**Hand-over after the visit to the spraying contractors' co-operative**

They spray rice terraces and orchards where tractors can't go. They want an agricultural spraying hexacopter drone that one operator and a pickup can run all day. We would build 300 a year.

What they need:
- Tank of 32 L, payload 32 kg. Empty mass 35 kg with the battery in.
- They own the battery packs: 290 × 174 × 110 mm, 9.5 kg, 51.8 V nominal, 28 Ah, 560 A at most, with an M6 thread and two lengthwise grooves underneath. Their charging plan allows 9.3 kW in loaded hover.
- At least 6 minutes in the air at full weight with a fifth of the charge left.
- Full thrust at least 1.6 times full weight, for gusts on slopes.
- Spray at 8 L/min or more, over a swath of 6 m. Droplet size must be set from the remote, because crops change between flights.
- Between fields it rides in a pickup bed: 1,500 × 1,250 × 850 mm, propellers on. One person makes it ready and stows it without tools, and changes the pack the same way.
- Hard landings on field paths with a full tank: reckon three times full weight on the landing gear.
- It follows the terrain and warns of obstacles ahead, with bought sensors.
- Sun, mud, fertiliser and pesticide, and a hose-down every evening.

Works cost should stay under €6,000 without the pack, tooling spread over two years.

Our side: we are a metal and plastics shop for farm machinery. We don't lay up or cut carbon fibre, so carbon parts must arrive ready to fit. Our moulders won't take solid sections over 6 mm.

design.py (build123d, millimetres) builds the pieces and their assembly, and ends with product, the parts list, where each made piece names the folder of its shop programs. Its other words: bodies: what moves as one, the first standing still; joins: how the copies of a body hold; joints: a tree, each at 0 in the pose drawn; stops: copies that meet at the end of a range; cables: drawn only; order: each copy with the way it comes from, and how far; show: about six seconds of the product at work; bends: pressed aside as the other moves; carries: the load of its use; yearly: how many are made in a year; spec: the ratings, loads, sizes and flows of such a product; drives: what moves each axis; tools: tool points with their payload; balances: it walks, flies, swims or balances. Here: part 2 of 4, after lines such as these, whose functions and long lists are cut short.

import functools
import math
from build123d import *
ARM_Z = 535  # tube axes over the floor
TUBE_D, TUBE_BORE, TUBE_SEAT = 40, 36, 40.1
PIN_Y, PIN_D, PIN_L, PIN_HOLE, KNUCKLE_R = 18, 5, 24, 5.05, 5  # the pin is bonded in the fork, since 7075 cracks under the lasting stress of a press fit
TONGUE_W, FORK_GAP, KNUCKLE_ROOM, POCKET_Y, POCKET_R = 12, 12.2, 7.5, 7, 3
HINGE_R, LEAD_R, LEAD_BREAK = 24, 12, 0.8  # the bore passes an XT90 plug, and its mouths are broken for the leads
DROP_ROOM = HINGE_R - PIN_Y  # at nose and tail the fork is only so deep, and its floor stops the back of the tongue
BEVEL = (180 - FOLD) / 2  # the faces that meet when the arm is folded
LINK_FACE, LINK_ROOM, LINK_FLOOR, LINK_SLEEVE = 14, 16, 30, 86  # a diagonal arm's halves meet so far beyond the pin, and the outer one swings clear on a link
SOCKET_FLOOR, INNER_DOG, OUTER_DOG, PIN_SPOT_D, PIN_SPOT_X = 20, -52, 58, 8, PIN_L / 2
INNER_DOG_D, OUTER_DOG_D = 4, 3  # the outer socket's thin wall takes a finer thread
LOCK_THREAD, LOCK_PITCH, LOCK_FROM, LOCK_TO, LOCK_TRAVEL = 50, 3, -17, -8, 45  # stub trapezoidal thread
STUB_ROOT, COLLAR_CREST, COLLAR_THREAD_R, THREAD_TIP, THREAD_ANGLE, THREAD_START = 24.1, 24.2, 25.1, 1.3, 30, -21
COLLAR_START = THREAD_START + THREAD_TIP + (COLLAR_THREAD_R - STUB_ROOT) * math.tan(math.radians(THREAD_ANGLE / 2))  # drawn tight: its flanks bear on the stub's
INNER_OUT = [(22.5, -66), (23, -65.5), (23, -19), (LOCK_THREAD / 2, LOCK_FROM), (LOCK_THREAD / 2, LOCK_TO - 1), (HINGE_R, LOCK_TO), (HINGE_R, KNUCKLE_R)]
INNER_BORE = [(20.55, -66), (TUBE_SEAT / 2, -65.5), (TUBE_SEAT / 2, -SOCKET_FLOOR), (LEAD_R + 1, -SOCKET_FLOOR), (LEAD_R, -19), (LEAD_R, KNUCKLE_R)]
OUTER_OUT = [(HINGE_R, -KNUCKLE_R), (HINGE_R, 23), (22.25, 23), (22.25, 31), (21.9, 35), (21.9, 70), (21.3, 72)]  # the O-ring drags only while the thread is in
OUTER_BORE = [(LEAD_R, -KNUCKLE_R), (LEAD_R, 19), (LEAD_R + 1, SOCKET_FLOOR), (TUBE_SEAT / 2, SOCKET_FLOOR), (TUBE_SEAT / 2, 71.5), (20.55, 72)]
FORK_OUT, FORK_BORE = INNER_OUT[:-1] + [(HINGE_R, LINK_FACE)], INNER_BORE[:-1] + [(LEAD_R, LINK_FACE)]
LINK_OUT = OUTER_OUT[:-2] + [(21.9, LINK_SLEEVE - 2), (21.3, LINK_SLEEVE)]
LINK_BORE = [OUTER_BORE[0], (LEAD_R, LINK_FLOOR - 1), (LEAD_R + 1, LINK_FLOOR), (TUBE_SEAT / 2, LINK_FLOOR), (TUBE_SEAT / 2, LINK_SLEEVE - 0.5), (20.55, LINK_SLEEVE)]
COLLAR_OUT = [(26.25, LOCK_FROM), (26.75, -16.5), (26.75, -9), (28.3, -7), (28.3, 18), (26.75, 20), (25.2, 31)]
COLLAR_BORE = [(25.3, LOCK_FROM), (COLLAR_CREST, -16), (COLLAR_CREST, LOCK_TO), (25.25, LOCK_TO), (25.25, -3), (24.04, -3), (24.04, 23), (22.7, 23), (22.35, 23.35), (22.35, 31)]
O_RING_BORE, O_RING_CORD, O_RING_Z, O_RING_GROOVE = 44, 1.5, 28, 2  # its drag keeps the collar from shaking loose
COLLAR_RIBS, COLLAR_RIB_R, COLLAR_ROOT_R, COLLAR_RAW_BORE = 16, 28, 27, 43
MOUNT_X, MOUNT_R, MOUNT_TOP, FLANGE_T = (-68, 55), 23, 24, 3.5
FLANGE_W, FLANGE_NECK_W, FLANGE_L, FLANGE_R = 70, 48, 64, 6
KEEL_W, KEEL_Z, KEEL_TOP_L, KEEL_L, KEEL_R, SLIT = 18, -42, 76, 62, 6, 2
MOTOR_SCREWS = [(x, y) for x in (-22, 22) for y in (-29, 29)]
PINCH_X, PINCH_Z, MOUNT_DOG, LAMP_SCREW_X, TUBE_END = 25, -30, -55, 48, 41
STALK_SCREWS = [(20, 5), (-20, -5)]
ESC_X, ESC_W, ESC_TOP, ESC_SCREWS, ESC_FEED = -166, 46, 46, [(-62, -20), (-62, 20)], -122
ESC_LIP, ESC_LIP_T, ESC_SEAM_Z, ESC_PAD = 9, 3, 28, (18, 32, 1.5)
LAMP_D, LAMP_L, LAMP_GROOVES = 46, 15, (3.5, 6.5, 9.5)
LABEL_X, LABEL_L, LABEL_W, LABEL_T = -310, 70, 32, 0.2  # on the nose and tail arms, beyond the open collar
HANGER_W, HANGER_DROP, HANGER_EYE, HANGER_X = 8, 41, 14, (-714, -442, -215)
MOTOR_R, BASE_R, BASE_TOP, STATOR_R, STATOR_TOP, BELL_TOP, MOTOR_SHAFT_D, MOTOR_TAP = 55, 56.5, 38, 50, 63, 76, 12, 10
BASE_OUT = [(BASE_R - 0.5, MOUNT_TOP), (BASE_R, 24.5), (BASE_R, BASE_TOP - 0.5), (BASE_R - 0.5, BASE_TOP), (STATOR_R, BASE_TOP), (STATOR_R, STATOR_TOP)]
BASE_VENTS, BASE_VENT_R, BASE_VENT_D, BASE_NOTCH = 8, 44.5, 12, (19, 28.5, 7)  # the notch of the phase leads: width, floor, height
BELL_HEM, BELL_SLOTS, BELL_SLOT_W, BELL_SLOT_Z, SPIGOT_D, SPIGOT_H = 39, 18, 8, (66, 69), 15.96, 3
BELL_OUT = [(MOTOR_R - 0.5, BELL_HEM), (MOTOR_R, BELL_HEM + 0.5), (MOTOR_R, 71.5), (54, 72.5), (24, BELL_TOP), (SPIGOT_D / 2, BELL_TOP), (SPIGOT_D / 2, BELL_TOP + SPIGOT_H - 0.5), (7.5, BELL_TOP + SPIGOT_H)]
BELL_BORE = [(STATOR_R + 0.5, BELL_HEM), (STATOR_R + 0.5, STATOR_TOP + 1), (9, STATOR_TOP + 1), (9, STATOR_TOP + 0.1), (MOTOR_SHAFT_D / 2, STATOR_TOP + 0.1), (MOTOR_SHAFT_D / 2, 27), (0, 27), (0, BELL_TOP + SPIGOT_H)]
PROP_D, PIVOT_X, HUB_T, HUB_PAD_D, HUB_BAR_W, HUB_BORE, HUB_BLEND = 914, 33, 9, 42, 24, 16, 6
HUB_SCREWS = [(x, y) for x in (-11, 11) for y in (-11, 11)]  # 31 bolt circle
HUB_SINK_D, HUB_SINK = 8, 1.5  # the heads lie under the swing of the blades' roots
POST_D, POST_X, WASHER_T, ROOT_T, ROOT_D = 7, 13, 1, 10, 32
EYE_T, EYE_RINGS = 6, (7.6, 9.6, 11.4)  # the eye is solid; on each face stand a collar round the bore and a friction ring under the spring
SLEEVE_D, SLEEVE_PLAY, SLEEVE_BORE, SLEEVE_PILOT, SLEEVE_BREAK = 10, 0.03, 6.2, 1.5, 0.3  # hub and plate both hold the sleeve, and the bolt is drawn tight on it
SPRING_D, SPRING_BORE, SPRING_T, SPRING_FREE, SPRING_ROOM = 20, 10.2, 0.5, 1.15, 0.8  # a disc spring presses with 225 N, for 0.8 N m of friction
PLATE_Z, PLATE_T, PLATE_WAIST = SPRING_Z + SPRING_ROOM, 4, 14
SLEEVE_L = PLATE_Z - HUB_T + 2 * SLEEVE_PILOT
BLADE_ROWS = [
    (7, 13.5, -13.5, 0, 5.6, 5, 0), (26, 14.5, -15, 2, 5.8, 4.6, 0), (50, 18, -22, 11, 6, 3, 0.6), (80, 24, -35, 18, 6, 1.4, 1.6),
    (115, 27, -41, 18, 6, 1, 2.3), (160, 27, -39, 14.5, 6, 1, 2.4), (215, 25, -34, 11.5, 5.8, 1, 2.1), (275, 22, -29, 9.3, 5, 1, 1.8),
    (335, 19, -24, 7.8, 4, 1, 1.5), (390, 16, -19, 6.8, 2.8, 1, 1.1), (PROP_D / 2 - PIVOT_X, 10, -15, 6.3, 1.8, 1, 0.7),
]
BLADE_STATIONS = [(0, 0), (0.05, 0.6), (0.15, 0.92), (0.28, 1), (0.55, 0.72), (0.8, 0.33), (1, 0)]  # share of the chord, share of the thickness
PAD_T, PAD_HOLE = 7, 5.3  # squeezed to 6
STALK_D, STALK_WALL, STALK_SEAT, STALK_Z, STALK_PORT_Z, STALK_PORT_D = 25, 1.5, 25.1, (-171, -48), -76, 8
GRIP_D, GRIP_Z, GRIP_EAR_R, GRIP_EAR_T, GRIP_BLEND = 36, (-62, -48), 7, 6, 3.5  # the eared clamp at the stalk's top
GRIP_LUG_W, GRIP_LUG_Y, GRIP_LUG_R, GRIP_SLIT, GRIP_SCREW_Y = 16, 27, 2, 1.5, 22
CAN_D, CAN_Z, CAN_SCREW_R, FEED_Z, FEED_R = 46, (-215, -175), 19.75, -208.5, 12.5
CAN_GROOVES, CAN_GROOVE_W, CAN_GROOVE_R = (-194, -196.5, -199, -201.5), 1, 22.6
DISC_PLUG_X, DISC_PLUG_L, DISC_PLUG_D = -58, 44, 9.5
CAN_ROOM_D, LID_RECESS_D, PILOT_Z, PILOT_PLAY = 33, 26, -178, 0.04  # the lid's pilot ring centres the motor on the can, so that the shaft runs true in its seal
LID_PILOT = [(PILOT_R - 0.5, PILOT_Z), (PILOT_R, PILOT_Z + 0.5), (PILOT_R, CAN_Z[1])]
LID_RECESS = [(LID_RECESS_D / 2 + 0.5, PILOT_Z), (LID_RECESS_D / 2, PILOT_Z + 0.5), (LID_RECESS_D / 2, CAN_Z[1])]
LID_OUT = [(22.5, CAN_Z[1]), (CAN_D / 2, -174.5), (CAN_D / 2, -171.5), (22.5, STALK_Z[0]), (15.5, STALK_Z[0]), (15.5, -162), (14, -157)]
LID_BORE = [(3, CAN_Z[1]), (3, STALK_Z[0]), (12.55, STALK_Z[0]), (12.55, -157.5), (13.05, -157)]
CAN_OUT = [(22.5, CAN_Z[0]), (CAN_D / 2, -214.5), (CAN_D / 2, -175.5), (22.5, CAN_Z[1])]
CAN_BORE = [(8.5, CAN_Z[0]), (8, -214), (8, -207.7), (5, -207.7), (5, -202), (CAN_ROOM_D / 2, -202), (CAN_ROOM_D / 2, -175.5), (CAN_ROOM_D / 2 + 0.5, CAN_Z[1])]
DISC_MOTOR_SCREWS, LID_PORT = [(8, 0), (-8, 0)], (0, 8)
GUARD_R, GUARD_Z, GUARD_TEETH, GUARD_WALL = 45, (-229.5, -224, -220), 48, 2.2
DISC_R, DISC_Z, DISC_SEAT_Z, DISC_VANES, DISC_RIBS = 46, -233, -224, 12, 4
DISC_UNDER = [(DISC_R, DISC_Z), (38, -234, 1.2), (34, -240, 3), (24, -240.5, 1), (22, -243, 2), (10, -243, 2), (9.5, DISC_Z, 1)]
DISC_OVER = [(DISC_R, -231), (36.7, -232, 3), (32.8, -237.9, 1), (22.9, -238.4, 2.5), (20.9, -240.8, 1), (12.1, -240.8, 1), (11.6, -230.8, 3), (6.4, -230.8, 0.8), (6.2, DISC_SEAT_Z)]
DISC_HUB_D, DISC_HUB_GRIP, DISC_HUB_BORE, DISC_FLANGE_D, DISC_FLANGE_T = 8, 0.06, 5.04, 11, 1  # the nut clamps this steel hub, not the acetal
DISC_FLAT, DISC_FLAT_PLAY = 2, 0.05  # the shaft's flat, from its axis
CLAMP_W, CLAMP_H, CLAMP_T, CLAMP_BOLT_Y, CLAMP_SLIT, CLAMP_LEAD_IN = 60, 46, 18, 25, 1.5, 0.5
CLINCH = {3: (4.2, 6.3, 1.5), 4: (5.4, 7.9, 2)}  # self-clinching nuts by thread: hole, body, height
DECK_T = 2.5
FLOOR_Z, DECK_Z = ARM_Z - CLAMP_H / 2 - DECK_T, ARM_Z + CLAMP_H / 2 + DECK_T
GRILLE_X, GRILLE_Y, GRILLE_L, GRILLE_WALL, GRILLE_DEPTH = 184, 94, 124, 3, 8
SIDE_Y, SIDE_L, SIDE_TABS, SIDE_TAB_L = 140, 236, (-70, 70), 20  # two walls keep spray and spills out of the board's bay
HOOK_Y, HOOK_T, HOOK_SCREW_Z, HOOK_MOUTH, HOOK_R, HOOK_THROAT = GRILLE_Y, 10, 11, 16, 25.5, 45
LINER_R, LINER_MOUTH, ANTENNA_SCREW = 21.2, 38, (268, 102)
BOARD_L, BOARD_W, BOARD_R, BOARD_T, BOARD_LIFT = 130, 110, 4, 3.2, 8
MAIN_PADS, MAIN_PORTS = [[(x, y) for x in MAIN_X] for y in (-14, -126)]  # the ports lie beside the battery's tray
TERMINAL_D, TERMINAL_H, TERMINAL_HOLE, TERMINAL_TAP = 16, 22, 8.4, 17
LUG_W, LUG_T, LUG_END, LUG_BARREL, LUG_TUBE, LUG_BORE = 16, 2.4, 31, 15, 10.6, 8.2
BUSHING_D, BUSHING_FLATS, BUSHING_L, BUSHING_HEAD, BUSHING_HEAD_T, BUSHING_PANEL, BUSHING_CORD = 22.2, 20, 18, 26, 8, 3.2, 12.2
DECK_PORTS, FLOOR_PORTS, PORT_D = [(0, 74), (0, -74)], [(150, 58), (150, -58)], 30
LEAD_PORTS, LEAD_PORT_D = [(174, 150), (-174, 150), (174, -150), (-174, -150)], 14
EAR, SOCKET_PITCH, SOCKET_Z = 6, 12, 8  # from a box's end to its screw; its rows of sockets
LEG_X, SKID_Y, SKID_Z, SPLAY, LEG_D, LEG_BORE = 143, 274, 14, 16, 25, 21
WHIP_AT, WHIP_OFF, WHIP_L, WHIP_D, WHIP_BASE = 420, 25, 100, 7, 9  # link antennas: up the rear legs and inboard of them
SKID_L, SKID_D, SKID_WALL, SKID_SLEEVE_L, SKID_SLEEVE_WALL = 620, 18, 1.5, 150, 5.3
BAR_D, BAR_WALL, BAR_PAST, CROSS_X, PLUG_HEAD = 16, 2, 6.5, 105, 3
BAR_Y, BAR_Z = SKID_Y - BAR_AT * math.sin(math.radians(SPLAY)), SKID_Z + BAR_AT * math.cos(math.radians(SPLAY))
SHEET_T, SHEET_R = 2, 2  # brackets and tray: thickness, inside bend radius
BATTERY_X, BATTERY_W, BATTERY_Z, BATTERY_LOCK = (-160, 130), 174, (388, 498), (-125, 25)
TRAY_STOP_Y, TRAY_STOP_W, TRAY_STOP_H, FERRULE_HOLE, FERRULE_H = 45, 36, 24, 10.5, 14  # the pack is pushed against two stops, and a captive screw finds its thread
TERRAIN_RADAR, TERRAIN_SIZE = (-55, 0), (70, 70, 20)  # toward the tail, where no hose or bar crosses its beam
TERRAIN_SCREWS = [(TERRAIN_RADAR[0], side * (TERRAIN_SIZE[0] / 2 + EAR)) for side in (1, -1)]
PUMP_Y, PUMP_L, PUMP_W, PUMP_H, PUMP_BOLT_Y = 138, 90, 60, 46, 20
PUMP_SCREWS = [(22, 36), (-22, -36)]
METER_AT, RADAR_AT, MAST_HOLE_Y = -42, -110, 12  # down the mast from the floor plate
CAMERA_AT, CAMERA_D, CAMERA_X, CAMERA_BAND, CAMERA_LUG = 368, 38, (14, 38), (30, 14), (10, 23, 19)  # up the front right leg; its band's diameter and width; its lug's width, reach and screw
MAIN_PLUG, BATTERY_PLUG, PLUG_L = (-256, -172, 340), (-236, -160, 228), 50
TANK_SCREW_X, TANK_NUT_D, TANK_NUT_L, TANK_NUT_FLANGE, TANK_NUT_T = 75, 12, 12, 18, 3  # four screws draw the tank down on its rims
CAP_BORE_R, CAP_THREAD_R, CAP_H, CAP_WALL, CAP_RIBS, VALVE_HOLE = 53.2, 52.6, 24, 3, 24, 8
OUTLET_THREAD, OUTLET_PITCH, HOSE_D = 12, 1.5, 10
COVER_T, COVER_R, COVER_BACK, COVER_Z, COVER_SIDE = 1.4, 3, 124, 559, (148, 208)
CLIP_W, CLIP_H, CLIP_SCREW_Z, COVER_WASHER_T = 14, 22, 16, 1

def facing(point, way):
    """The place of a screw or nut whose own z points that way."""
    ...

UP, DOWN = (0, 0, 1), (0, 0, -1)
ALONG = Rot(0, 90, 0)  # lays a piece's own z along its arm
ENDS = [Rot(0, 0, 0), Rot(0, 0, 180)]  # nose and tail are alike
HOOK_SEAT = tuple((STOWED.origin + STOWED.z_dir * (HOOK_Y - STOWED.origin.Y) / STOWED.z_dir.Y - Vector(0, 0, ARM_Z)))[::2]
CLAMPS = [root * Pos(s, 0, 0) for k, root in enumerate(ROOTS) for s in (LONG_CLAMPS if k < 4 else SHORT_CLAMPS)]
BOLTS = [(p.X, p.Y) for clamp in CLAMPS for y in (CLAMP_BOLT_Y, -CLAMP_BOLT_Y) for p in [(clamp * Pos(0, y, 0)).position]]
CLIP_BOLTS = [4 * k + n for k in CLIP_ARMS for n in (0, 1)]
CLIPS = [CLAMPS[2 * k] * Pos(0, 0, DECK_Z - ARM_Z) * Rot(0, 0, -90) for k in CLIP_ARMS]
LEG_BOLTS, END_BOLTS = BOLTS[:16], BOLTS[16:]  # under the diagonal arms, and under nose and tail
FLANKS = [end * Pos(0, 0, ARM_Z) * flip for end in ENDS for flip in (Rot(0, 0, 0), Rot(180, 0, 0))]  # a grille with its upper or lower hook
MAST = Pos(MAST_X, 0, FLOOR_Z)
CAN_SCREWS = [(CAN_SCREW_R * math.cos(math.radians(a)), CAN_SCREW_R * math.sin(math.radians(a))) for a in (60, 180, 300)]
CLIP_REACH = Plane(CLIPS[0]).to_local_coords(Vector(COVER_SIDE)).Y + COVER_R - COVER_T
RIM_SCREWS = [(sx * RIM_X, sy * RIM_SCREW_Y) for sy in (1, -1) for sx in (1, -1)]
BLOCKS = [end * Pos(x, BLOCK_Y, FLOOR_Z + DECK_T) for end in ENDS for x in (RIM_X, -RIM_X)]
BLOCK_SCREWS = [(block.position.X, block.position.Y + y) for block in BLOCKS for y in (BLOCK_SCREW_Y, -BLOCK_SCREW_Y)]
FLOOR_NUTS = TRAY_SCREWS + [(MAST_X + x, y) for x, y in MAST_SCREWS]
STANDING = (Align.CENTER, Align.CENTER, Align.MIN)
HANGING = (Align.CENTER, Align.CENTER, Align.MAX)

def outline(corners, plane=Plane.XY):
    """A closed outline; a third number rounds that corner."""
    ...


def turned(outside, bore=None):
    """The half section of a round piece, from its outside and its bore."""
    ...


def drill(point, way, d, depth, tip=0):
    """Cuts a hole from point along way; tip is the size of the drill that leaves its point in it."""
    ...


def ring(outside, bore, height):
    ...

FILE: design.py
def make_outer_tube(length, floor, roll):
    """In the motor's frame; length runs from the fold to the motor, and the tube begins at its socket's floor."""
    pin = Vector(UP).rotate(Axis.X, roll)
    with BuildPart() as tube:
        with Locations(Pos(floor - length, 0, 0) * ALONG):
            add(ring(TUBE_D, TUBE_BORE, length - floor + TUBE_END))
        drill(Vector(OUTER_DOG - length, 0, 0) - pin * TUBE_D, pin, OUTER_DOG_D + 0.1, 2 * TUBE_D)
        drill((MOUNT_DOG, TUBE_D, 0), (0, -1, 0), 4.1, 2 * TUBE_D)
        with BuildSketch():
            with Locations((ESC_FEED, 0)):
                SlotOverall(44, 20)  # for the controller's leads
        extrude(amount=TUBE_D, mode=Mode.SUBTRACT)
    return tube.part


def hinge_half(outside, bore, way, dog, dog_d, drop):
    """A turned half; way is the side of the meeting face on which its tube lies. The drop hinges of nose and tail meet at the pin, and have no folding bevel."""
    with BuildPart() as half:
        revolve(turned(outside, bore))
        with BuildSketch(Plane.YZ):
            if drop or way > 0:
                with Locations((0, -way * KNUCKLE_R)):
                    Rectangle(60, 2 * KNUCKLE_R)
                with Locations((PIN_Y, 0)):
                    Circle(KNUCKLE_R, mode=Mode.SUBTRACT)
            if not drop:
                with Locations(Pos(PIN_Y, 0) * Rot(0, 0, -way * BEVEL) * Pos(10, way * (KNUCKLE_R + 20))):
                    Rectangle(20, 40)
        extrude(amount=30, both=True, mode=Mode.SUBTRACT)
        with Locations(facing((0, 0, 0 if drop else LINK_FACE), (0, 0, way))):
            Cone(LEAD_R + LEAD_BREAK, LEAD_R - LEAD_BREAK, 2 * LEAD_BREAK, align=STANDING, mode=Mode.SUBTRACT)
        drill((-30, 0, dog), (1, 0, 0), dog_d, 60)
    return half.part


def thread_turns(root, way, start):
    """The lock thread's groove, turn by turn; it opens from its root outward (way 1) or inward (-1)."""
    flank = 1.3 * math.tan(math.radians(THREAD_ANGLE / 2)) + THREAD_TIP / 2
    section = [(root, start - THREAD_TIP / 2), (root + way * 1.3, start - flank), (root + way * 1.3, start + flank), (root, start + THREAD_TIP / 2)]
    with BuildPart() as groove:
        with BuildLine():
            Helix(LOCK_PITCH, LOCK_PITCH, root, (0, 0, start))
        sweep(outline(section, Plane.XZ), is_frenet=True)
    return [Pos(0, 0, k * LOCK_PITCH) * groove.part for k in range(5)]


def make_inner_hinge(drop):
    with BuildPart() as fork:
        add(hinge_half(*((INNER_OUT, INNER_BORE) if drop else (FORK_OUT, FORK_BORE)), -1, INNER_DOG, INNER_DOG_D, drop))
        for turn in thread_turns(STUB_ROOT, 1, THREAD_START):
            add(turn, mode=Mode.SUBTRACT)
        with Locations((0, 0, -DROP_ROOM if drop else -KNUCKLE_ROOM)):
            Box(FORK_GAP, 30, 30, align=(Align.CENTER, Align.MIN, Align.MIN), mode=Mode.SUBTRACT)
        drill((PIN_SPOT_X, PIN_Y, 0), (1, 0, 0), PIN_SPOT_D, 20)
        drill((-30, PIN_Y, 0), (1, 0, 0), PIN_HOLE, 60)
    return fork.part


def make_outer_hinge(drop):
    with BuildPart() as tongue:
        add(hinge_half(*((OUTER_OUT, OUTER_BORE) if drop else (LINK_OUT, LINK_BORE)), 1, OUTER_DOG, OUTER_DOG_D, drop))
        if not drop:
            with Locations((0, PIN_Y - KNUCKLE_R, LINK_FACE)):
                Box(60, 40, 20, align=(Align.CENTER, Align.MAX, Align.MAX), mode=Mode.SUBTRACT)  # only the link reaches back to the pin
        with BuildSketch(Plane.XY.offset(KNUCKLE_ROOM if drop else LINK_ROOM)):
            with Locations(*[(side * (TONGUE_W / 2 + 15), POCKET_Y + 15) for side in (1, -1)]):
                RectangleRounded(30, 30, POCKET_R)
        extrude(amount=-30, mode=Mode.SUBTRACT)
        drill((-30, PIN_Y, 0), (1, 0, 0), PIN_HOLE, 60)
    return tongue.part


def collar_section():
    """The ribbed tube that collars are cut from."""
    with BuildSketch() as section:
        Circle(COLLAR_ROOT_R)
        with PolarLocations(COLLAR_RIB_R - 1.5, COLLAR_RIBS):
            RectangleRounded(3, 5.5, 0.6)
        Circle(COLLAR_RAW_BORE / 2, mode=Mode.SUBTRACT)
    return section.sketch


def make_lock_collar():
    with BuildPart() as collar:
        extrude(collar_section(), 35, both=True)
        revolve(turned(COLLAR_OUT, COLLAR_BORE), mode=Mode.INTERSECT)
        for turn in thread_turns(COLLAR_THREAD_R, -1, COLLAR_START):
            add(turn, mode=Mode.SUBTRACT)
        drill((0, 0, O_RING_Z - O_RING_GROOVE / 2), UP, O_RING_BORE + 2 * O_RING_CORD, O_RING_GROOVE)
    return collar.part


def hanger_on(seat, drop, eye):
    """A ring on a tube, with an eye beside it."""
    with BuildPart() as hanger:
        with BuildSketch() as shape:
            Circle(seat / 2 + 2.75)
            with Locations((drop, 0)):
                Circle(eye / 2 + 2)
            Rectangle(drop, 3, align=(Align.MIN, Align.CENTER))
            fillet(shape.vertices().filter_by(lambda v: abs(abs(v.Y) - 1.5) < 0.01), 1.5)
            Circle(seat / 2, mode=Mode.SUBTRACT)
            with Locations((drop, 0)):
                Circle(eye / 2, mode=Mode.SUBTRACT)
        extrude(amount=HANGER_W / 2, both=True, taper=0.6)
    return hanger.part


def make_hose_hanger():
    return hanger_on(TUBE_SEAT, HANGER_DROP, HANGER_EYE)


def make_whip_clip():
    return hanger_on(LEG_D + 0.1, WHIP_OFF, WHIP_BASE + 0.1)


# ---------------------------------------------------------------- power units
def mount_section():
    """The extrusion: y across, z up."""
    with BuildSketch() as section:
        Circle(MOUNT_R)
        with Locations((0, MOUNT_TOP)):
            Rectangle(FLANGE_W, FLANGE_T, align=(Align.CENTER, Align.MAX))
            Rectangle(34, 12, align=(Align.CENTER, Align.MAX))
        Rectangle(KEEL_W, -KEEL_Z, align=(Align.CENTER, Align.MAX))
        Circle(TUBE_SEAT / 2, mode=Mode.SUBTRACT)
    return section.sketch


def flange_cut(sx, sy):
    """One corner of the flange that is milled away."""
    return [(sx * FLANGE_L / 2, sy * 50), (sx * FLANGE_L / 2, sy * FLANGE_NECK_W / 2, FLANGE_R), (sx * 90, sy * FLANGE_NECK_W / 2), (sx * 90, sy * 50)]


def keel_cut(side):
    """What is milled off one end of the keel, in x and z."""
    return [(side * KEEL_L / 2, KEEL_Z), (side * KEEL_TOP_L / 2, -MOUNT_R, KEEL_R), (side * 90, -MOUNT_R), (side * 90, KEEL_Z)]


def make_motor_mount():
    with BuildPart() as mount:
        with BuildSketch(Plane.YZ.offset(MOUNT_X[0])):
            add(mount_section())
        extrude(amount=MOUNT_X[1] - MOUNT_X[0])
        Box(-3 * MOUNT_X[0], SLIT, -KEEL_Z, align=HANGING, mode=Mode.SUBTRACT)
        for side in (1, -1):
            extrude(outline(keel_cut(side), Plane.XZ), KEEL_W, both=True, mode=Mode.SUBTRACT)
            for across in (1, -1):
                extrude(outline(flange_cut(side, across), Plane.XY.offset(MOUNT_TOP)), FLANGE_T, dir=DOWN, mode=Mode.SUBTRACT)
            drill((side * PINCH_X, 0, PINCH_Z), (0, -1, 0), 4.5, KEEL_W)
            drill((side * PINCH_X, 0, PINCH_Z), (0, 1, 0), 4, KEEL_W)
        for places, d in ((MOTOR_SCREWS, 4.5), (ESC_SCREWS, 3)):
            for x, y in places:
                drill((x, y, MOUNT_TOP), DOWN, d, FLANGE_T)
        for x, y in STALK_SCREWS:
            drill((x, y, KEEL_Z), UP, 4, 10, tip=3.3)
        drill((MOUNT_DOG, -30, 0), (0, 1, 0), 4, 60)
        drill((LAMP_SCREW_X, 0, 0), (0, -1, 0), 3, 30)
    return mount.part


def make_motor_base():
    wide, floor, high = BASE_NOTCH
    with BuildPart() as base:
        revolve(turned(BASE_OUT))
        drill((0, 0, STATOR_TOP), DOWN, MOTOR_SHAFT_D + 0.05, STATOR_TOP - MOUNT_TOP - 2)
        with Locations((-BASE_R, 0, floor)):
            Box(20, wide, high, align=STANDING, mode=Mode.SUBTRACT)
        with Locations((0, 0, MOUNT_TOP)):
            with PolarLocations(BASE_VENT_R, BASE_VENTS, 180 / BASE_VENTS):
                Cylinder(BASE_VENT_D / 2, 3, align=STANDING, mode=Mode.SUBTRACT)
        for x, y in MOTOR_SCREWS:
            drill((x, y, MOUNT_TOP), UP, 4, MOTOR_TAP)
    return base.part


def make_motor_bell():
    with BuildPart() as bell:
        revolve(turned(BELL_OUT, BELL_BORE))
        with BuildSketch(Plane.XY.offset(BELL_SLOT_Z[0])):
            with PolarLocations(MOTOR_R, BELL_SLOTS):
                Rectangle(12, BELL_SLOT_W)  # cooling air leaves here
        extrude(amount=BELL_SLOT_Z[1] - BELL_SLOT_Z[0], mode=Mode.SUBTRACT)
        for x, y in HUB_SCREWS:
            drill((x, y, BELL_TOP), DOWN, 4, MOTOR_TAP)
    return bell.part


def make_motor_controller():
    """Its open saddle is lowered on the tube, leads first; a cable tie goes round its lip."""
    front = MOUNT_X[0]
    with BuildPart() as case:
        extrude(outline([(ESC_X, 16), (front - 0.5, 16), (front - 0.5, ESC_TOP - 7), (front - 8, ESC_TOP), (ESC_X + 8, ESC_TOP), (ESC_X, ESC_TOP - 8)], Plane.XZ), ESC_W / 2, both=True)
        with BuildSketch(Plane.XY.offset(ESC_TOP)):
            with Locations((front - 34, 0)):
                with GridLocations(0, 5.5, 1, 7):
                    Rectangle(68, 3)  # between the cooling fins
        extrude(amount=-4, mode=Mode.SUBTRACT)
        with BuildSketch(Plane.XY.offset(ESC_TOP)):
            with Locations((ESC_X + 11 + ESC_PAD[0] / 2, 0)):
                RectangleRounded(*ESC_PAD[:2], 3)  # raised panel for the label
        extrude(amount=ESC_PAD[2], taper=30)
        with Locations(*[((ESC_X + front) / 2, side * ESC_W / 2, ESC_SEAM_Z) for side in (1, -1)]):
            Box(front - ESC_X, 1.2, 0.8, mode=Mode.SUBTRACT)  # seam between saddle and lid
        with BuildSketch(Plane.YZ.offset(ESC_X - ESC_LIP)):
            with Locations((0, ESC_LIP_T)):
                Circle(TUBE_D / 2)
            with Locations((0, 8)):
                Rectangle(TUBE_D, TUBE_D, align=(Align.CENTER, Align.MIN), mode=Mode.INTERSECT)
        extrude(amount=ESC_LIP + 4)
        with BuildSketch(Plane.XY.offset(MOUNT_TOP)):
            with Locations(*[(x - 3, y) for x, y in ESC_SCREWS]):
                SlotOverall(13, 7)
            with Locations(*ESC_SCREWS):
                Circle(1.7, mode=Mode.SUBTRACT)
        extrude(amount=3)
        drill((ESC_X - ESC_LIP, 0, 0), (1, 0, 0), TUBE_SEAT, -ESC_X)
    return case.part


def make_arm_lamp():
    """z runs outward from the mount's end."""
    r = LAMP_D / 2
    grooves = [corner for z in LAMP_GROOVES for corner in ((r, z - 0.7), (r - 0.7, z), (r, z + 0.7))]
    with BuildPart() as lamp:
        revolve(outline([(0, -13), (19.5, -13), (20, -12.5), (20, 0), (r, 0), *grooves, (r, LAMP_L, 3), (0, LAMP_L)], Plane.XZ))
        with Locations((0, 0, LAMP_L + 3)):
            with PolarLocations(13, 6):
                Sphere(5.5, mode=Mode.SUBTRACT)  # a lens over each diode
            Sphere(6, mode=Mode.SUBTRACT)
        drill((0, -20, LAMP_SCREW_X - MOUNT_X[1]), (0, 1, 0), 3.1, 8)  # takes the tip of its screw
    return lamp.part


def make_arm_label():
    """In the motor's frame, on top of the tube. It reads: hold the arm while undoing the collar; after a fall, have the hinge checked for cracks."""
    with BuildPart() as label:
        with BuildSketch(Plane.YZ.offset(LABEL_X)):
            Circle(TUBE_SEAT / 2 + LABEL_T)
            Circle(TUBE_SEAT / 2, mode=Mode.SUBTRACT)
            Rectangle(LABEL_W, TUBE_D, align=(Align.CENTER, Align.MIN), mode=Mode.INTERSECT)
        extrude(amount=LABEL_L)
    return label.part


def hub_sketch():
    with BuildSketch() as shape:
        SlotCenterToCenter(2 * PIVOT_X, HUB_BAR_W)
        Circle(HUB_PAD_D / 2)
        fillet(shape.vertices().filter_by(lambda v: abs(v.X) < HUB_PAD_D / 2 and abs(abs(v.Y) - HUB_BAR_W / 2) < 0.01), HUB_BLEND)
    return shape.sketch


def make_propeller_hub():
    with BuildPart() as hub:
        extrude(hub_sketch(), HUB_T)
        for side in (1, -1):
            with Locations((side * PIVOT_X, 0, HUB_T)):
                CounterBoreHole(6 / 2, SLEEVE_D / 2, SLEEVE_PILOT)
            with Locations((side * POST_X, 0)):
                Cylinder(POST_D / 2, PLATE_Z, align=STANDING)
            drill((side * POST_X, 0, PLATE_Z), DOWN, 3, 8, tip=2.5)
        Hole(HUB_BORE / 2)
        with Locations(*[(x, y, HUB_T) for x, y in HUB_SCREWS]):
            CounterBoreHole(4.5 / 2, HUB_SINK_D / 2, HUB_SINK)
    return hub.part


def make_hub_plate():
    with BuildPart() as plate:
        with BuildSketch() as shape:
            with Locations((PIVOT_X, 0), (-PIVOT_X, 0)):
                Circle(HUB_BAR_W / 2)
            Rectangle(2 * PIVOT_X, PLATE_WAIST)
            fillet(shape.vertices().filter_by(lambda v: abs(abs(v.Y) - PLATE_WAIST / 2) < 0.01), HUB_BLEND)
        extrude(amount=PLATE_T)
        for x, d in ((PIVOT_X, 6.6), (POST_X, 3.4)):
            with Locations((x, 0), (-x, 0)):
                Hole(d / 2)
        for x in (PIVOT_X, -PIVOT_X):
            drill((x, 0, 0), UP, SLEEVE_D, SLEEVE_PILOT)
    return plate.part


def sleeve_outside():
    r = (SLEEVE_D - SLEEVE_PLAY) / 2
    return [(r - SLEEVE_BREAK, 0), (r, SLEEVE_BREAK), (r, SLEEVE_L - SLEEVE_BREAK), (r - SLEEVE_BREAK, SLEEVE_L)]


def make_blade_sleeve():
    with BuildPart() as sleeve:
        revolve(turned(sleeve_outside(), [(SLEEVE_BORE / 2, 0), (SLEEVE_BORE / 2, SLEEVE_L)]))
    return sleeve.part


def make_blade_washer():
    return ring(HUB_BAR_W, SLEEVE_D + 0.3, WASHER_T)


def blade_line(row, side, hand):
    """Points across the blade: its back (side 1), its face (-1) or the middle between them (0). hand is 1 for counter-clockwise."""
    x, lead, trail, pitch, thick, land, camber = row
    spots = [(lead + f * (trail - lead), 4 * camber * f * (1 - f) + side * (land + (thick - land) * t) / 2) for f, t in BLADE_STATIONS]
    return [Vector(x, hand * y, z + y * math.tan(math.radians(pitch))) for y, z in spots]


def eye_section():
    collar, inner, outer = EYE_RINGS
    top, web, draft = ROOT_T / 2, EYE_T / 2, 0.1
    half = [(0, top), (collar - draft, top), (collar, web), (inner, web), (inner + draft, top), (outer - draft, top), (outer, web), (ROOT_D / 2 - draft, web)]
    return outline(half + [(ROOT_D / 2, 0)] + [(r, -z) for r, z in half[::-1]], Plane.XZ)


def make_blade(hand):
    sections = []
    for row in BLADE_ROWS:
        back, face = blade_line(row, 1, hand), blade_line(row, -1, hand)[::-1]
        with BuildLine() as airfoil:
            Spline(back)
            Line(back[-1], face[0])
            Spline(face)
            Line(face[-1], back[0])
        sections.append(Face(airfoil.wire()))
    with BuildPart() as blade:
        loft(sections)
        revolve(eye_section())
        drill((0, 0, -ROOT_T), UP, SLEEVE_D + 0.2, 2 * ROOT_T)
    return blade.part


# ---------------------------------------------------------------- atomizers
def grip_sketch(ears, lug, grown=0):
    """The stalk clamp's barrel, with its two ears or its lug or both."""
    x, y = STALK_SCREWS[0]
    with BuildSketch() as shape:
        Circle(GRIP_D / 2 + grown)
        if ears:
            SlotCenterToCenter(2 * math.hypot(x, y), 2 * (GRIP_EAR_R + grown), rotation=math.degrees(math.atan2(y, x)))
        if lug:
            RectangleRounded(GRIP_LUG_W + 2 * grown, GRIP_LUG_Y + grown, GRIP_LUG_R + grown, align=(Align.CENTER, Align.MIN))
        if not grown:
            fillet(shape.vertices().filter_by(lambda v: abs(math.hypot(v.X, v.Y) - GRIP_D / 2) < 0.01 and abs(v.Y) > 0.01), GRIP_BLEND)
    return shape.sketch


def make_damper_pad():
    with BuildPart() as pad:
        extrude(grip_sketch(ears=True, lug=False), PAD_T)
        with Locations(*STALK_SCREWS):
            Hole(PAD_HOLE / 2)
    return pad.part


def make_stalk_clamp():
    """It hangs by its ears on two shoulder screws, and a screw across its slit squeezes the stalk."""
    low, high = GRIP_Z
    with BuildPart() as clamp:
        with Locations((0, 0, low)):
            add(extrude(grip_sketch(ears=True, lug=True), GRIP_EAR_T, mode=Mode.PRIVATE))
            add(extrude(grip_sketch(ears=False, lug=True), high - low, mode=Mode.PRIVATE))
            Box(GRIP_SLIT, 2 * GRIP_LUG_Y, high - low, align=(Align.CENTER, Align.MIN, Align.MIN), mode=Mode.SUBTRACT)
        drill((0, 0, low), UP, STALK_SEAT, high - low)
        with Locations((0, 0, low)):
            Cone(STALK_SEAT / 2 + CLAMP_LEAD_IN, STALK_SEAT / 2, CLAMP_LEAD_IN, align=STANDING, mode=Mode.SUBTRACT)
        for x, y in STALK_SCREWS:
            drill((x, y, low), UP, PAD_HOLE, GRIP_EAR_T)
        drill((0, GRIP_SCREW_Y, (low + high) / 2), (1, 0, 0), 4.5, GRIP_LUG_W / 2)
        drill((0, GRIP_SCREW_Y, (low + high) / 2), (-1, 0, 0), 4, GRIP_LUG_W / 2)
    return clamp.part


def make_stalk():
    with BuildPart() as stalk:
        with Locations((0, 0, STALK_Z[0])):
            add(ring(STALK_D, STALK_D - 2 * STALK_WALL, STALK_Z[1] - STALK_Z[0]))
        drill((0, 0, STALK_PORT_Z), (-1, 0, 0), STALK_PORT_D, STALK_D)
    return stalk.part

def make_atomizer_lid():
    """It is set on the can with flange sealant."""
    with BuildPart() as lid:
        revolve(turned(LID_PILOT + LID_OUT, LID_RECESS + LID_BORE))
        for places, d in ((CAN_SCREWS, 3.4), (DISC_MOTOR_SCREWS, 3.4), ([LID_PORT], 6)):
            for x, y in places:
                drill((x, y, STALK_Z[0]), DOWN, d, 6)
    return lid.part


def make_atomizer_can():
    with BuildPart() as can:
        revolve(turned(CAN_OUT, CAN_BORE))
        with Locations(*[(0, 0, z) for z in CAN_GROOVES]):
            add(ring(CAN_D + 2, 2 * CAN_GROOVE_R, CAN_GROOVE_W), mode=Mode.SUBTRACT)
        for x, y in CAN_SCREWS:
            drill((x, y, CAN_Z[1]), DOWN, 3, 7, tip=2.5)
            drill((x, y, CAN_Z[0]), UP, 3, 7, tip=2.5)
        drill((CAN_D / 2, 0, FEED_Z), (-1, 0, 0), 10, 1)  # seat of the elbow
        drill((CAN_D / 2, 0, FEED_Z), (-1, 0, 0), 6, 9, tip=5)
        drill((FEED_R, 0, CAN_Z[0]), UP, 3, FEED_Z - CAN_Z[0])  # the liquid drops into the disc's well
    return can.part


def make_disc_guard():
    top, (tips, hem, shoulder), w = CAN_Z[0], GUARD_Z, GUARD_WALL
    with BuildPart() as guard:
        revolve(outline([(15, top), (24, top), (GUARD_R - 0.3, shoulder, 1.6 * w), (GUARD_R, hem), (GUARD_R - w, hem), (GUARD_R - w - 0.15, shoulder - w + 0.4, 0.6 * w), (23.7, top - w), (15, top - w)], Plane.XZ))
        with BuildSketch(Plane.XY.offset(hem)):
            with PolarLocations(GUARD_R - w / 2, GUARD_TEETH):
                Rectangle(w - 0.2, 3.2)
        extrude(amount=tips - hem, taper=2)
        for x, y in CAN_SCREWS:
            drill((x, y, top), DOWN, 3.4, w)
    return guard.part


def make_spray_disc():
    """The liquid falls into its well, and climbs along the vanes to the lip."""
    bore = (DISC_HUB_D - DISC_HUB_GRIP) / 2
    with BuildPart() as disc:
        revolve(outline(DISC_UNDER + [(bore, DISC_Z), (bore, DISC_SEAT_Z)] + DISC_OVER[::-1], Plane.XZ))
        with BuildSketch(Plane.XY.offset(DISC_OVER[2][1] - 1)):
            with PolarLocations(28.5, DISC_VANES):
                Rectangle(12, 1.3)
        extrude(amount=4.5, taper=2)
        with BuildSketch(Plane.XY.offset(DISC_UNDER[2][1] + 0.5)):
            with PolarLocations(27, DISC_RIBS, 180 / DISC_VANES):
                SlotOverall(11, 1.6)
        extrude(amount=-3, taper=4)
    return disc.part


def disc_hub_bore():
    with BuildSketch() as bore:
        Circle(DISC_HUB_BORE / 2)
        with Locations((DISC_FLAT + DISC_FLAT_PLAY, 0)):
            Rectangle(2, 6, align=(Align.MIN, Align.CENTER), mode=Mode.SUBTRACT)  # the shaft's flat drives it
    return bore.sketch


def disc_hub_outside():
    """z = 0 is the disc's underside."""
    r, top = DISC_HUB_D / 2, DISC_SEAT_Z - DISC_Z
    return [(DISC_FLANGE_D / 2, -DISC_FLANGE_T), (DISC_FLANGE_D / 2, 0), (r, 0), (r, top - 0.4), (r - 0.4, top)]


def make_disc_hub():
    """It is knurled, and pressed into the disc from below."""
    with BuildPart() as hub:
        revolve(turned(disc_hub_outside()))
        extrude(disc_hub_bore(), DISC_SEAT_Z - DISC_Z, both=True, mode=Mode.SUBTRACT)
    return hub.part


def make_disc_motor_stator():
    """Its flange hangs in the lid's recess, z = 0."""
    flange = (LID_RECESS_D - PILOT_PLAY) / 2
    with BuildPart() as stator:
        revolve(turned([(12.5, -21), (12.5, -7), (5, -7), (5, -4), (flange, -4), (flange, -0.3), (flange - 0.3, 0)], [(3.05, -21), (3.05, 0)]))
        for x, y in DISC_MOTOR_SCREWS:
            drill((x, y, 0), DOWN, 3, 4)
    return stator.part


def make_disc_motor_bell():
    seat, end = DISC_SEAT_Z - CAN_Z[1], DISC_Z - CAN_Z[1] - 9
    with BuildPart() as bell:
        revolve(outline([(0, -1), (3, -1), (3, -21), (4.5, -21), (4.5, -23), (12.8, -23), (12.8, -5), (15.5, -5), (15.5, -25), (3, -26), (3, seat), (2.5, seat), (2.5, end), (0, end)], Plane.XZ))
        with Locations((DISC_FLAT, 0, seat)):
            Box(2, 6, seat - end, align=(Align.MIN, Align.CENTER, Align.MAX), mode=Mode.SUBTRACT)
    return bell.part


def make_shaft_seal():
    with BuildPart() as seal:
        revolve(outline([(7.6, 0), (8, 0.7), (8, 6.3), (7.6, 7), (6.6, 7), (6.6, 2), (5.1, 2), (5.3, 6.6), (4.6, 6.6), (3, 5), (4.4, 2), (4.5, 0)], Plane.XZ))
    return seal.part


def make_hose_elbow():
    """The thread points to -z, the hose goes in from +x. Its check valve keeps the tank from siphoning out."""
    with BuildPart() as elbow:
        Cylinder(3, 6, align=HANGING)
        Cylinder(4.8, 10, align=STANDING)
        with Locations(Pos(-5, 0, 10) * ALONG):
            Cylinder(6.5, 24, align=STANDING)
        drill((0, 0, -6), UP, 3.5, 16)
        drill((19, 0, 10), (-1, 0, 0), 8.1, 21)
    return elbow.part


# ---------------------------------------------------------------- bought units
def make_battery():
    front, middle = BATTERY_X[0], sum(BATTERY_Z) / 2
    with BuildPart() as pack:
        with Locations((sum(BATTERY_X) / 2, 0, middle)):
            Box(BATTERY_X[1] - front, BATTERY_W, BATTERY_Z[1] - BATTERY_Z[0])
        fillet(pack.edges(), 6)
        with BuildSketch(Plane.YZ.offset(front)):
            with Locations((15, middle + 33), (15, middle - 33)):
                RectangleRounded(72, 28, 4)  # panels of the charge gauge and the label
        extrude(amount=1.5, mode=Mode.SUBTRACT)
        drill((*BATTERY_LOCK, BATTERY_Z[0]), UP, 6, 12)
        for _, y in TERRAIN_SCREWS:
            drill((BATTERY_X[1], y, BATTERY_Z[0]), (-1, 0, 0), 9, BATTERY_X[1] - TERRAIN_RADAR[0] + 10)  # channels under the case
    return pack.part


def make_battery_handle():
    """The pack's carrying handle and the gland of its lead."""
    with BuildPart() as handle:
        extrude(outline([(0, 82), (-16, 78, 8), (-16, -44, 8), (0, -48), (0, -38), (-10, -36, 3), (-10, 70, 3), (0, 72)]), 12, both=True)
        with Locations((0, -56, 0)):
            Box(22, 36, 32, align=(Align.MAX, Align.CENTER, Align.CENTER))
    return handle.part


def make_power_plug(male):
    """One half of the anti-spark plug; its lead enters at z = 0. The battery has the female half, whose contacts can't be touched."""
    with BuildPart() as plug:
        for z, wide, deep in ((0, 28, 17), (-18, 46, 24), (-PLUG_L, 46, 24)):
            with BuildSketch(Plane.XY.offset(z)):
                RectangleRounded(deep, wide, 6)
        loft(ruled=True)
        with BuildSketch(Plane.XY.offset(-PLUG_L)):
            RectangleRounded(*((20.2, 42.2) if male else (30, 50)), 4)
            if not male:
                RectangleRounded(20, 42, 4, mode=Mode.SUBTRACT)
        extrude(amount=16, mode=Mode.SUBTRACT)
        with Locations((0, 11, -PLUG_L), (0, -11, -PLUG_L)):
            Cylinder(4, 16, align=STANDING, mode=Mode.ADD if male else Mode.SUBTRACT)
    return plug.part


def make_lock_screw():
    """Its cone draws the pack into line; its shoulder bears on the ferrule, which keeps it when it is undone."""
    with BuildPart() as screw:
        revolve(turned([(0.75, -12), (3, -9.75), (3, FERRULE_H), (12, FERRULE_H), (12, FERRULE_H + 8, 1)]))
    return screw.part


def make_lock_ferrule():
    shank = 0.1 - SHEET_T
    with BuildPart() as ferrule:
        revolve(turned([(FERRULE_HOLE / 2, shank), (FERRULE_HOLE / 2, 0), (7, 0), (7, FERRULE_H)], [(3.3, shank), (3.3, FERRULE_H)]))
    return ferrule.part


def make_cap_valve():
    """It lets air in and nothing out; z = 0 is the top of the cap."""
    r = VALVE_HOLE / 2
    with BuildPart() as valve:
        revolve(outline([(r - 1, -CAP_WALL - 3), (r - 0.3, -CAP_WALL - 3), (r + 0.4, -CAP_WALL), (r, -CAP_WALL), (r, 0), (5.5, 0), (5, 6, 2), (1, 6), (1, 4), (0, 4), (0, 3), (r - 1, 3)], Plane.XZ))
    return valve.part


def make_tank_nut():
    """Its body leads it into the hole, and its flange melts onto the wall."""
    r = TANK_NUT_D / 2
    with BuildPart() as nut:
        revolve(turned([(TANK_NUT_FLANGE / 2, 0), (TANK_NUT_FLANGE / 2, TANK_NUT_T), (r, TANK_NUT_T), (r, TANK_NUT_L - 1), (r - 1, TANK_NUT_L)]))
        drill((0, 0, 0), UP, 5, TANK_NUT_L - 2)
    return nut.part


def make_terminal_post():
    """z = 0 is the top of the board; a spanner holds its hexagon while the lug is tightened."""
    with BuildPart() as post:
        revolve(turned([(TERMINAL_HOLE / 2 - 0.1, -BOARD_T), (TERMINAL_HOLE / 2 - 0.1, 0), (TERMINAL_D / 2, 0), (TERMINAL_D / 2, TERMINAL_H)]))
        with BuildSketch(Plane.XY.offset(4)):
            Circle(TERMINAL_D)
            RegularPolygon(14 / 2, 6, major_radius=False, mode=Mode.SUBTRACT)
        extrude(amount=TERMINAL_H - 8, mode=Mode.SUBTRACT)
        drill((0, 0, TERMINAL_H), DOWN, 8, TERMINAL_TAP)
    return post.part


def make_whip():
    """z = 0 is the middle of its clip."""
    seat = -HANGER_W / 2
    with BuildPart() as whip:
        revolve(turned([(WHIP_D / 2 - 0.3, -WHIP_L, 2), (WHIP_D / 2, seat - 12), (5.5, seat - 8), (5.5, seat), (WHIP_BASE / 2, seat), (WHIP_BASE / 2, 8), (2.5, 12)]))
    return whip.part


def make_disc_plug():
    """Both halves, screwed together."""
    r, end = DISC_PLUG_D / 2, DISC_PLUG_L / 2
    half = [(3, -end), (r - 0.5, 8 - end), (r - 0.5, -6), (r, -6)]
    with BuildPart() as plug:
        revolve(turned(half + [(x, -z) for x, z in half[::-1]]))
    return plug.part


def make_pump_body():
    """It stands on z = 0; inlet and outlet point to -y."""
    with BuildPart() as pump:
        with GridLocations(0, PUMP_L - 18, 1, 2):
            Box(PUMP_W, 18, PUMP_H, align=STANDING)
        fillet(pump.edges().filter_by(Axis.Y), 5)
        with Locations(Pos(0, 0, PUMP_H / 2) * Rot(90, 0, 0)):
            Cylinder(21, PUMP_L - 30)
            with GridLocations(46, 32, 2, 2):
                Cylinder(3, PUMP_L - 30)  # tie bolts
        for x in (14, -14):
            with Locations(facing((x, -PUMP_L / 2, PUMP_H / 2), (0, -1, 0))):
                Cylinder(8, 10, align=STANDING)
            drill((x, -PUMP_L / 2 - 10, PUMP_H / 2), (0, 1, 0), HOSE_D, 16)
        drill((0, PUMP_L / 2, PUMP_H / 2), (0, -1, 0), 36.6, 52)
        drill((0, 0, PUMP_H / 2), (0, -1, 0), 8.05, 30)
        for x, y in PUMP_SCREWS:
            drill((x, y, 0), UP, 4, 10)
    return pump.part


def make_pump_rotor():
    with BuildPart() as rotor:
        revolve(turned([(4, -28), (4, -7), (6, -7), (6, -6), (18, -6), (18, PUMP_L / 2 - 2), (16, PUMP_L / 2)]))
        with Locations((0, 0, PUMP_L / 2)):
            with PolarLocations(10, 5):
                Hole(3, 4)
    return rotor.part


def make_tank_outlet():
    """A swivel elbow under the boss, with its strainer standing in the sump; z = 0 is the boss's face."""
    with BuildPart() as outlet:
        revolve(turned([(10, -30), (10, 0), (OUTLET_THREAD / 2, 0), (OUTLET_THREAD / 2, 12), (5, 12), (5, 34)]))
        with Locations(Pos(0, 0, -19) * ALONG):
            Cylinder(8, 22, align=STANDING)
            Cylinder(HOSE_D / 2, 22, align=STANDING, mode=Mode.SUBTRACT)
        drill((0, 0, -19), UP, 8, 51)
        with Locations(*[(0, 0, z) for z in (15, 21, 27)]):
            Box(3, 14, 4, mode=Mode.SUBTRACT)
    return outlet.part


def mast_unit(deep, wide, high, radius):
    """A sealed box that is screwed to the mast at z = 0."""
    with BuildPart() as unit:
        with BuildSketch():
            RectangleRounded(high, wide, radius)
        extrude(amount=deep)
        chamfer(unit.edges().group_by(Axis.Z)[-1], radius / 2)
        for y in (MAST_HOLE_Y, -MAST_HOLE_Y):
            drill((0, y, 0), UP, 3, 8)
    return unit.part


def make_flow_meter():
    with BuildPart() as meter:
        add(mast_unit(32, 70, 44, 4))
        for side in (1, -1):
            drill((-22, side * 22, 16), (1, 0, 0), HOSE_D, 34)
            for x in (8, -8):
                drill((x, side * 35, 16), (0, -side, 0), 8, 12)
    return meter.part


def make_obstacle_radar():
    return mast_unit(42, 90, 96, 8)


def make_camera():
    """It looks along x, and its own slit band grips a leg."""
    (back, front), (band, wide), (lug, reach, screw), r = CAMERA_X, CAMERA_BAND, CAMERA_LUG, CAMERA_D / 2
    with BuildPart() as camera:
        revolve(outline([(back, 0), (back, r - 3), (back + 3, r), (front, r, 3), (front, 12), (front - 2, 11), (front - 2, 7), (front - 0.5, 5), (front, 0)]), Axis.X)
        Cylinder(band / 2, wide)
        Box(back, 16, wide, align=(Align.MIN, Align.CENTER, Align.CENTER))
        Box(lug, reach, wide, align=(Align.CENTER, Align.MIN, Align.CENTER))
        Cylinder((LEG_D + 0.1) / 2, wide, mode=Mode.SUBTRACT)
        Box(GRIP_SLIT, reach, wide, align=(Align.CENTER, Align.MIN, Align.CENTER), mode=Mode.SUBTRACT)
        drill((0, screw, 0), (-1, 0, 0), 3.4, lug / 2)
        drill((0, screw, 0), (1, 0, 0), 3, lug / 2)
    return camera.part


def make_sealed_box(length, width, height):
    """An electronics case with two screw ears and a row of sockets on each long side."""
    with BuildPart() as box:
        Box(length, width, height, align=STANDING)
        fillet(box.edges().filter_by(Axis.Z), 4)
        chamfer(box.edges().group_by(Axis.Z)[-1], 1.5)
        with BuildSketch():
            SlotCenterToCenter(length + 2 * EAR, 10)
        extrude(amount=3)
        with GridLocations(length + 2 * EAR, 0, 2, 1):
            Hole(1.7)
        with Locations((0, 0, SOCKET_Z)):
            with GridLocations(SOCKET_PITCH, width, (length - 10) // SOCKET_PITCH, 2):
                Box(9, 6, 7, mode=Mode.SUBTRACT)
    return box.part


def make_antenna():
    """Its fork straddles the hook's jaw; the origin is on the fork's screw."""
    with BuildPart() as antenna:
        with Locations((0, 0, -5)):
            Box(18, HOOK_T + 10, 22, align=STANDING)
        with Locations((0, 0, 6)):
            Box(20, HOOK_T, 20, align=HANGING, mode=Mode.SUBTRACT)
        with Locations((1, -12, 2)):
            add(antenna_puck())
        drill((0, 0, 0), (0, -1, 0), 3.4, HOOK_T)
        drill((0, 0, 0), (0, 1, 0), 3, HOOK_T)
    return antenna.part


def antenna_puck():
    with BuildPart() as puck:
        revolve(outline([(0, 13), (22, 13), (35, 27, 3), (33, 36, 6), (0, 39)], Plane.XZ))
    return puck.part


# ---------------------------------------------------------------- standard parts
@functools.cache
def make_screw(name):
    """ISO 4762 cap screws, ISO 7380 button screws and ISO 4026 set screws."""
    kind, size = name.split()
    d, length = map(float, size[1:].split("x"))
    head = {"ISO4762": [(0.75 * d + 0.5, 0), (0.75 * d + 0.5, d)], "ISO7380": [((0.95 if d < 6 else 0.875) * d, 0), (0.85 * d, 0.22 * d), (0.4 * d, 0.55 * d)], "ISO4026": []}[kind]
    with BuildPart() as screw:
        revolve(turned([(d / 2 - 0.4, -length), (d / 2, 0.4 - length), (d / 2, 0), *head]))
        with BuildSketch(Plane.XY.offset(head[-1][1] if head else 0)):
            RegularPolygon(0.3 * d, 6)
        extrude(amount=-0.4 * d, mode=Mode.SUBTRACT)
    return screw.part


def make_lock_nut(flats, bore, hexagon, height):
    with BuildPart() as nut:
        with BuildSketch():
            RegularPolygon(flats / 2, 6, major_radius=False)
        extrude(amount=hexagon)
        Cylinder(0.47 * flats, height, align=STANDING)
        Hole(bore / 2)
    return nut.part


def make_plain_nut():
    with BuildPart() as nut:
        with BuildSketch():
            RegularPolygon(7 / 2, 6, major_radius=False)
        extrude(amount=3.2)
        Hole(2)
    return nut.part


def make_clinch_nut(d):
    hole, body, height = CLINCH[d]
    with BuildPart() as nut:
        revolve(turned([(hole / 2, -0.9), (hole / 2, 0), (body / 2, 0), (body / 2, height)], [(d / 2, -0.9), (d / 2, height)]))
    return nut.part


def make_shoulder_screw():
    """Its shoulder is drawn tight on the keel, and so sets the pad's squeeze."""
    with BuildPart() as screw:
        revolve(turned([(1.6, -28), (2, -27.6), (2, -20), (2.5, -20), (2.5, 0), (4.5, 0), (4.5, 4)]))
        with BuildSketch(Plane.XY.offset(4)):
            RegularPolygon(1.25, 6, major_radius=False)
        extrude(amount=-2, mode=Mode.SUBTRACT)
    return screw.part


def make_o_ring():
    with BuildPart() as o_ring:
        Torus((O_RING_BORE + O_RING_CORD) / 2, O_RING_CORD / 2)
    return o_ring.part


def make_lead_bushing():
    """Strain relief; its head seats on z = 0, and its flats face y."""
    tail, corner = BUSHING_L - BUSHING_HEAD_T, BUSHING_CORD / 2 - 0.01
    with BuildPart() as bushing:
        Cylinder(BUSHING_D / 2 - 0.1, BUSHING_PANEL + 0.1, align=HANGING)
        with Locations((0, 0, -tail)):
            Cone(BUSHING_D / 2 - 0.9, BUSHING_D / 2 + 0.5, tail - BUSHING_PANEL - 0.1, align=STANDING)  # snaps behind the plate
        Box(2 * BUSHING_D, BUSHING_FLATS - 0.2, 2 * BUSHING_L, mode=Mode.INTERSECT)
        with BuildSketch():
            Circle(BUSHING_HEAD / 2)
            Rectangle(BUSHING_HEAD, BUSHING_FLATS + 2.4, mode=Mode.INTERSECT)
        extrude(amount=BUSHING_HEAD_T)
        fillet(bushing.faces().sort_by(Axis.Z)[-1].edges(), 0.8)
        for y, z, length in ((0, -tail, BUSHING_L), (0.5, -tail, 0.4 * tail), (-0.5, -0.35 * tail, 0.4 * tail), (0.5, 0.4 * BUSHING_HEAD_T, 0.4 * tail)):
            with BuildSketch(Plane.XY.offset(z)):
                with Locations((0, y)):
                    RectangleRounded(BUSHING_CORD, BUSHING_CORD, corner)
            extrude(amount=length, mode=Mode.SUBTRACT)  # the ridges that stay between bend and grip the lead
        Box(2 * BUSHING_D, 0.3, tail, align=HANGING, mode=Mode.SUBTRACT)  # between its halves
        Box(BUSHING_HEAD, 0.3, BUSHING_HEAD_T, align=(Align.MAX, Align.CENTER, Align.MIN), mode=Mode.SUBTRACT)
    return bushing.part


def make_lead_lug():
    with BuildPart() as lug:
        with BuildSketch():
            Circle(LUG_W / 2)
            Rectangle(LUG_W / 2 + 0.1, LUG_W, align=(Align.MIN, Align.CENTER))
            Circle(TERMINAL_HOLE / 2, mode=Mode.SUBTRACT)
        extrude(amount=LUG_T)
        with BuildSketch(Plane.YZ.offset(LUG_W / 2)):  # the flat palm opens into the tube
            with Locations((0, LUG_T / 2)):
                RectangleRounded(LUG_W, LUG_T, 0.2 * LUG_T)
        with BuildSketch(Plane.YZ.offset(LUG_END - LUG_BARREL)):
            with Locations((0, LUG_TUBE / 2)):
                RectangleRounded(LUG_TUBE, LUG_TUBE, LUG_TUBE / 2 - 0.02)
        loft()
        with Locations(Pos(LUG_END - LUG_BARREL, 0, LUG_TUBE / 2) * ALONG):
            Cylinder(LUG_TUBE / 2, LUG_BARREL, align=STANDING)
            Cylinder(LUG_BORE / 2, LUG_BARREL, align=STANDING, mode=Mode.SUBTRACT)
    return lug.part


def make_disc_spring():
    """Drawn at its free height."""
    with BuildPart() as spring:
        revolve(outline([(SPRING_D / 2, 0), (SPRING_D / 2, SPRING_T), (SPRING_BORE / 2, SPRING_FREE), (SPRING_BORE / 2, SPRING_FREE - SPRING_T)], Plane.XZ))
    return spring.part


def loop_round(big, small, apart):
    """What a band encloses that goes round two circles, the second so far along x."""
    turn = math.degrees(math.acos((big - small) / apart))
    near, far = Vector(big, 0).rotate(Axis.Z, turn), Vector(apart, 0) + Vector(small, 0).rotate(Axis.Z, turn)
    with BuildSketch() as shape:
        with BuildLine():
            Line(near, far)
            ThreePointArc(far, (apart + small, 0), (far.X, -far.Y))
            Line((far.X, -far.Y), (near.X, -near.Y))
            ThreePointArc((near.X, -near.Y), (-big, 0), near)
        make_face()
    return shape.sketch


def make_cable_tie(size, big, small, apart):
    wide, thick, head = size
    with BuildPart() as tie:
        with Locations((-big, 0, 0)):
            Box(*head, align=(Align.MAX, Align.CENTER, Align.CENTER))
        fillet(tie.edges().filter_by(Axis.X), thick)
        extrude(loop_round(big + thick, small + thick, apart), wide / 2, both=True)
        extrude(loop_round(big, small, apart), wide, both=True, mode=Mode.SUBTRACT)
    return tie.part


def make_stalk_seal():
    """A rubber plug round the disc motor's lead."""
    with BuildPart() as seal:
        revolve(turned([(3.7, -3), (4.25, -2), (4.25, 0), (5.5, 0), (5.5, 1.5, 0.6)], [(2, -3), (2, 1.5)]))
    return seal.part


def make_skid_plug():
    bore = SKID_D / 2 - SKID_WALL
    with BuildPart() as plug:
        revolve(outline([(bore - 2, 0), (bore - 2, -12), (bore - 0.5, -12), (bore + 0.02, -11), (bore + 0.02, 0), (SKID_D / 2, 0), (SKID_D / 2, 4, 2), (0, 4), (0, 0)], Plane.XZ))
    return plug.part


def make_grommet(hole, bore, flange, lip):
    """z = 0 is the plate's underside."""
    with BuildPart() as grommet:
        lips = [(flange / 2, -lip, 0.8), (flange / 2, 0), (hole / 2, 0), (hole / 2, DECK_T), (flange / 2, DECK_T), (flange / 2, DECK_T + lip, 0.8)]
        revolve(turned(lips, [(bore / 2, -lip, 0.4), (bore / 2, DECK_T + lip, 0.4)]))
    return grommet.part


def make_standoff():
    with BuildPart() as standoff:
        Cylinder(0.59 * 5.5, BOARD_LIFT, align=STANDING)
        chamfer(standoff.edges().filter_by(GeomType.CIRCLE), 0.44)
        with BuildSketch():
            RegularPolygon(5.5 / 2, 6, major_radius=False, rotation=30)
        extrude(amount=BOARD_LIFT, mode=Mode.INTERSECT)
        Hole(1.5)
    return standoff.part


def make_hinge_pin():
    with BuildPart() as pin:
        Cylinder(PIN_D / 2, PIN_L, align=STANDING)
        chamfer(pin.edges().filter_by(GeomType.CIRCLE), 0.5)
    return pin.part


# ---------------------------------------------------------------- where every copy stands
def each(frames, *places):
    return [frame * place for frame in frames for place in places]


def rows(points, z, way):
    return [facing((x, y, z), way) for x, y in points]


HERE = Location()
OUTWARD = Plane.YZ.location  # own z along x, own x along y
TRAY_Z = BATTERY_Z[0] - SHEET_T
ANTENNA = FLANKS[0] * Pos(ANTENNA_SCREW[0], HOOK_Y, ANTENNA_SCREW[1])
METER = MAST * Pos(0, 0, METER_AT) * Rot(0, -90, 0)
ELBOW = Pos(CAN_D / 2 - 1, 0, FEED_Z) * Plane((0, 0, 0), x_dir=UP, z_dir=(1, 0, 0)).location
CROSS = Pos(CROSS_X, 0, BAR_Z)
PLACES = {
    "Floor plate": [Pos(0, 0, FLOOR_Z)],
    "Top plate": [Pos(0, 0, DECK_Z - DECK_T)],
    "Port grommet": rows(FLOOR_PORTS, FLOOR_Z, UP) + rows(FLOOR_PORTS + DECK_PORTS, DECK_Z - DECK_T, UP),
    "Lead grommet": rows(LEAD_PORTS, FLOOR_Z, UP) + rows(LEAD_PORTS, DECK_Z - DECK_T, UP),
    "Lead bushing": [Pos(x, y, FLOOR_Z) * Rot(180, 0, 90) for x, y in MAIN_PORTS],
    "Floor nut": rows(FLOOR_NUTS, FLOOR_Z + DECK_T, UP),
    "Side wall": each(ENDS, Pos(0, SIDE_Y + DECK_T / 2, ARM_Z) * Rot(90, 0, 0)),
    "Root clamp": each(CLAMPS, ALONG),
    "Root dog": each(CLAMPS[1::2], Pos(0, 0, CLAMP_H / 2)),
    "Clamp bolt": [Pos(x, y, DECK_Z + SHEET_T * (n in CLIP_BOLTS)) for n, (x, y) in enumerate(BOLTS)],
    "Clamp screw": rows(END_BOLTS, FLOOR_Z, DOWN),
    "Grille": each(FLANKS, Pos(GRILLE_X, GRILLE_Y, 0) * OUTWARD),
    "Arm hook": each(FLANKS, Pos(0, HOOK_Y, 0) * Rot(90, 0, 0)),
    "Hook liner": each(FLANKS, Pos(0, HOOK_Y, 0) * Rot(90, 0, 0) * Pos(HOOK_SEAT) * Rot(0, 0, HOOK_MOUTH)),
    "Hook screw": each(FLANKS, *[facing((GRILLE_X, HOOK_Y, z), (-1, 0, 0)) for z in (HOOK_SCREW_Z, -HOOK_SCREW_Z)]),
    "Tank rim": ENDS,
    "Rim screw": rows(RIM_SCREWS, DECK_Z, UP),
    "Rim block": BLOCKS,
    "Block screw": rows(BLOCK_SCREWS, FLOOR_Z, DOWN),
    "Cover clip": CLIPS,
    "Clip nut": each(CLIPS, facing((0, CLIP_REACH - SHEET_T, CLIP_SCREW_Z), (0, -1, 0))),
    "Cover": ENDS,
    "Cover washer": each(CLIPS, facing((0, CLIP_REACH + COVER_T, CLIP_SCREW_Z), (0, 1, 0))),
    "Cover screw": each(CLIPS, facing((0, CLIP_REACH + COVER_T + COVER_WASHER_T, CLIP_SCREW_Z), (0, 1, 0))),
    "Tank": [HERE],
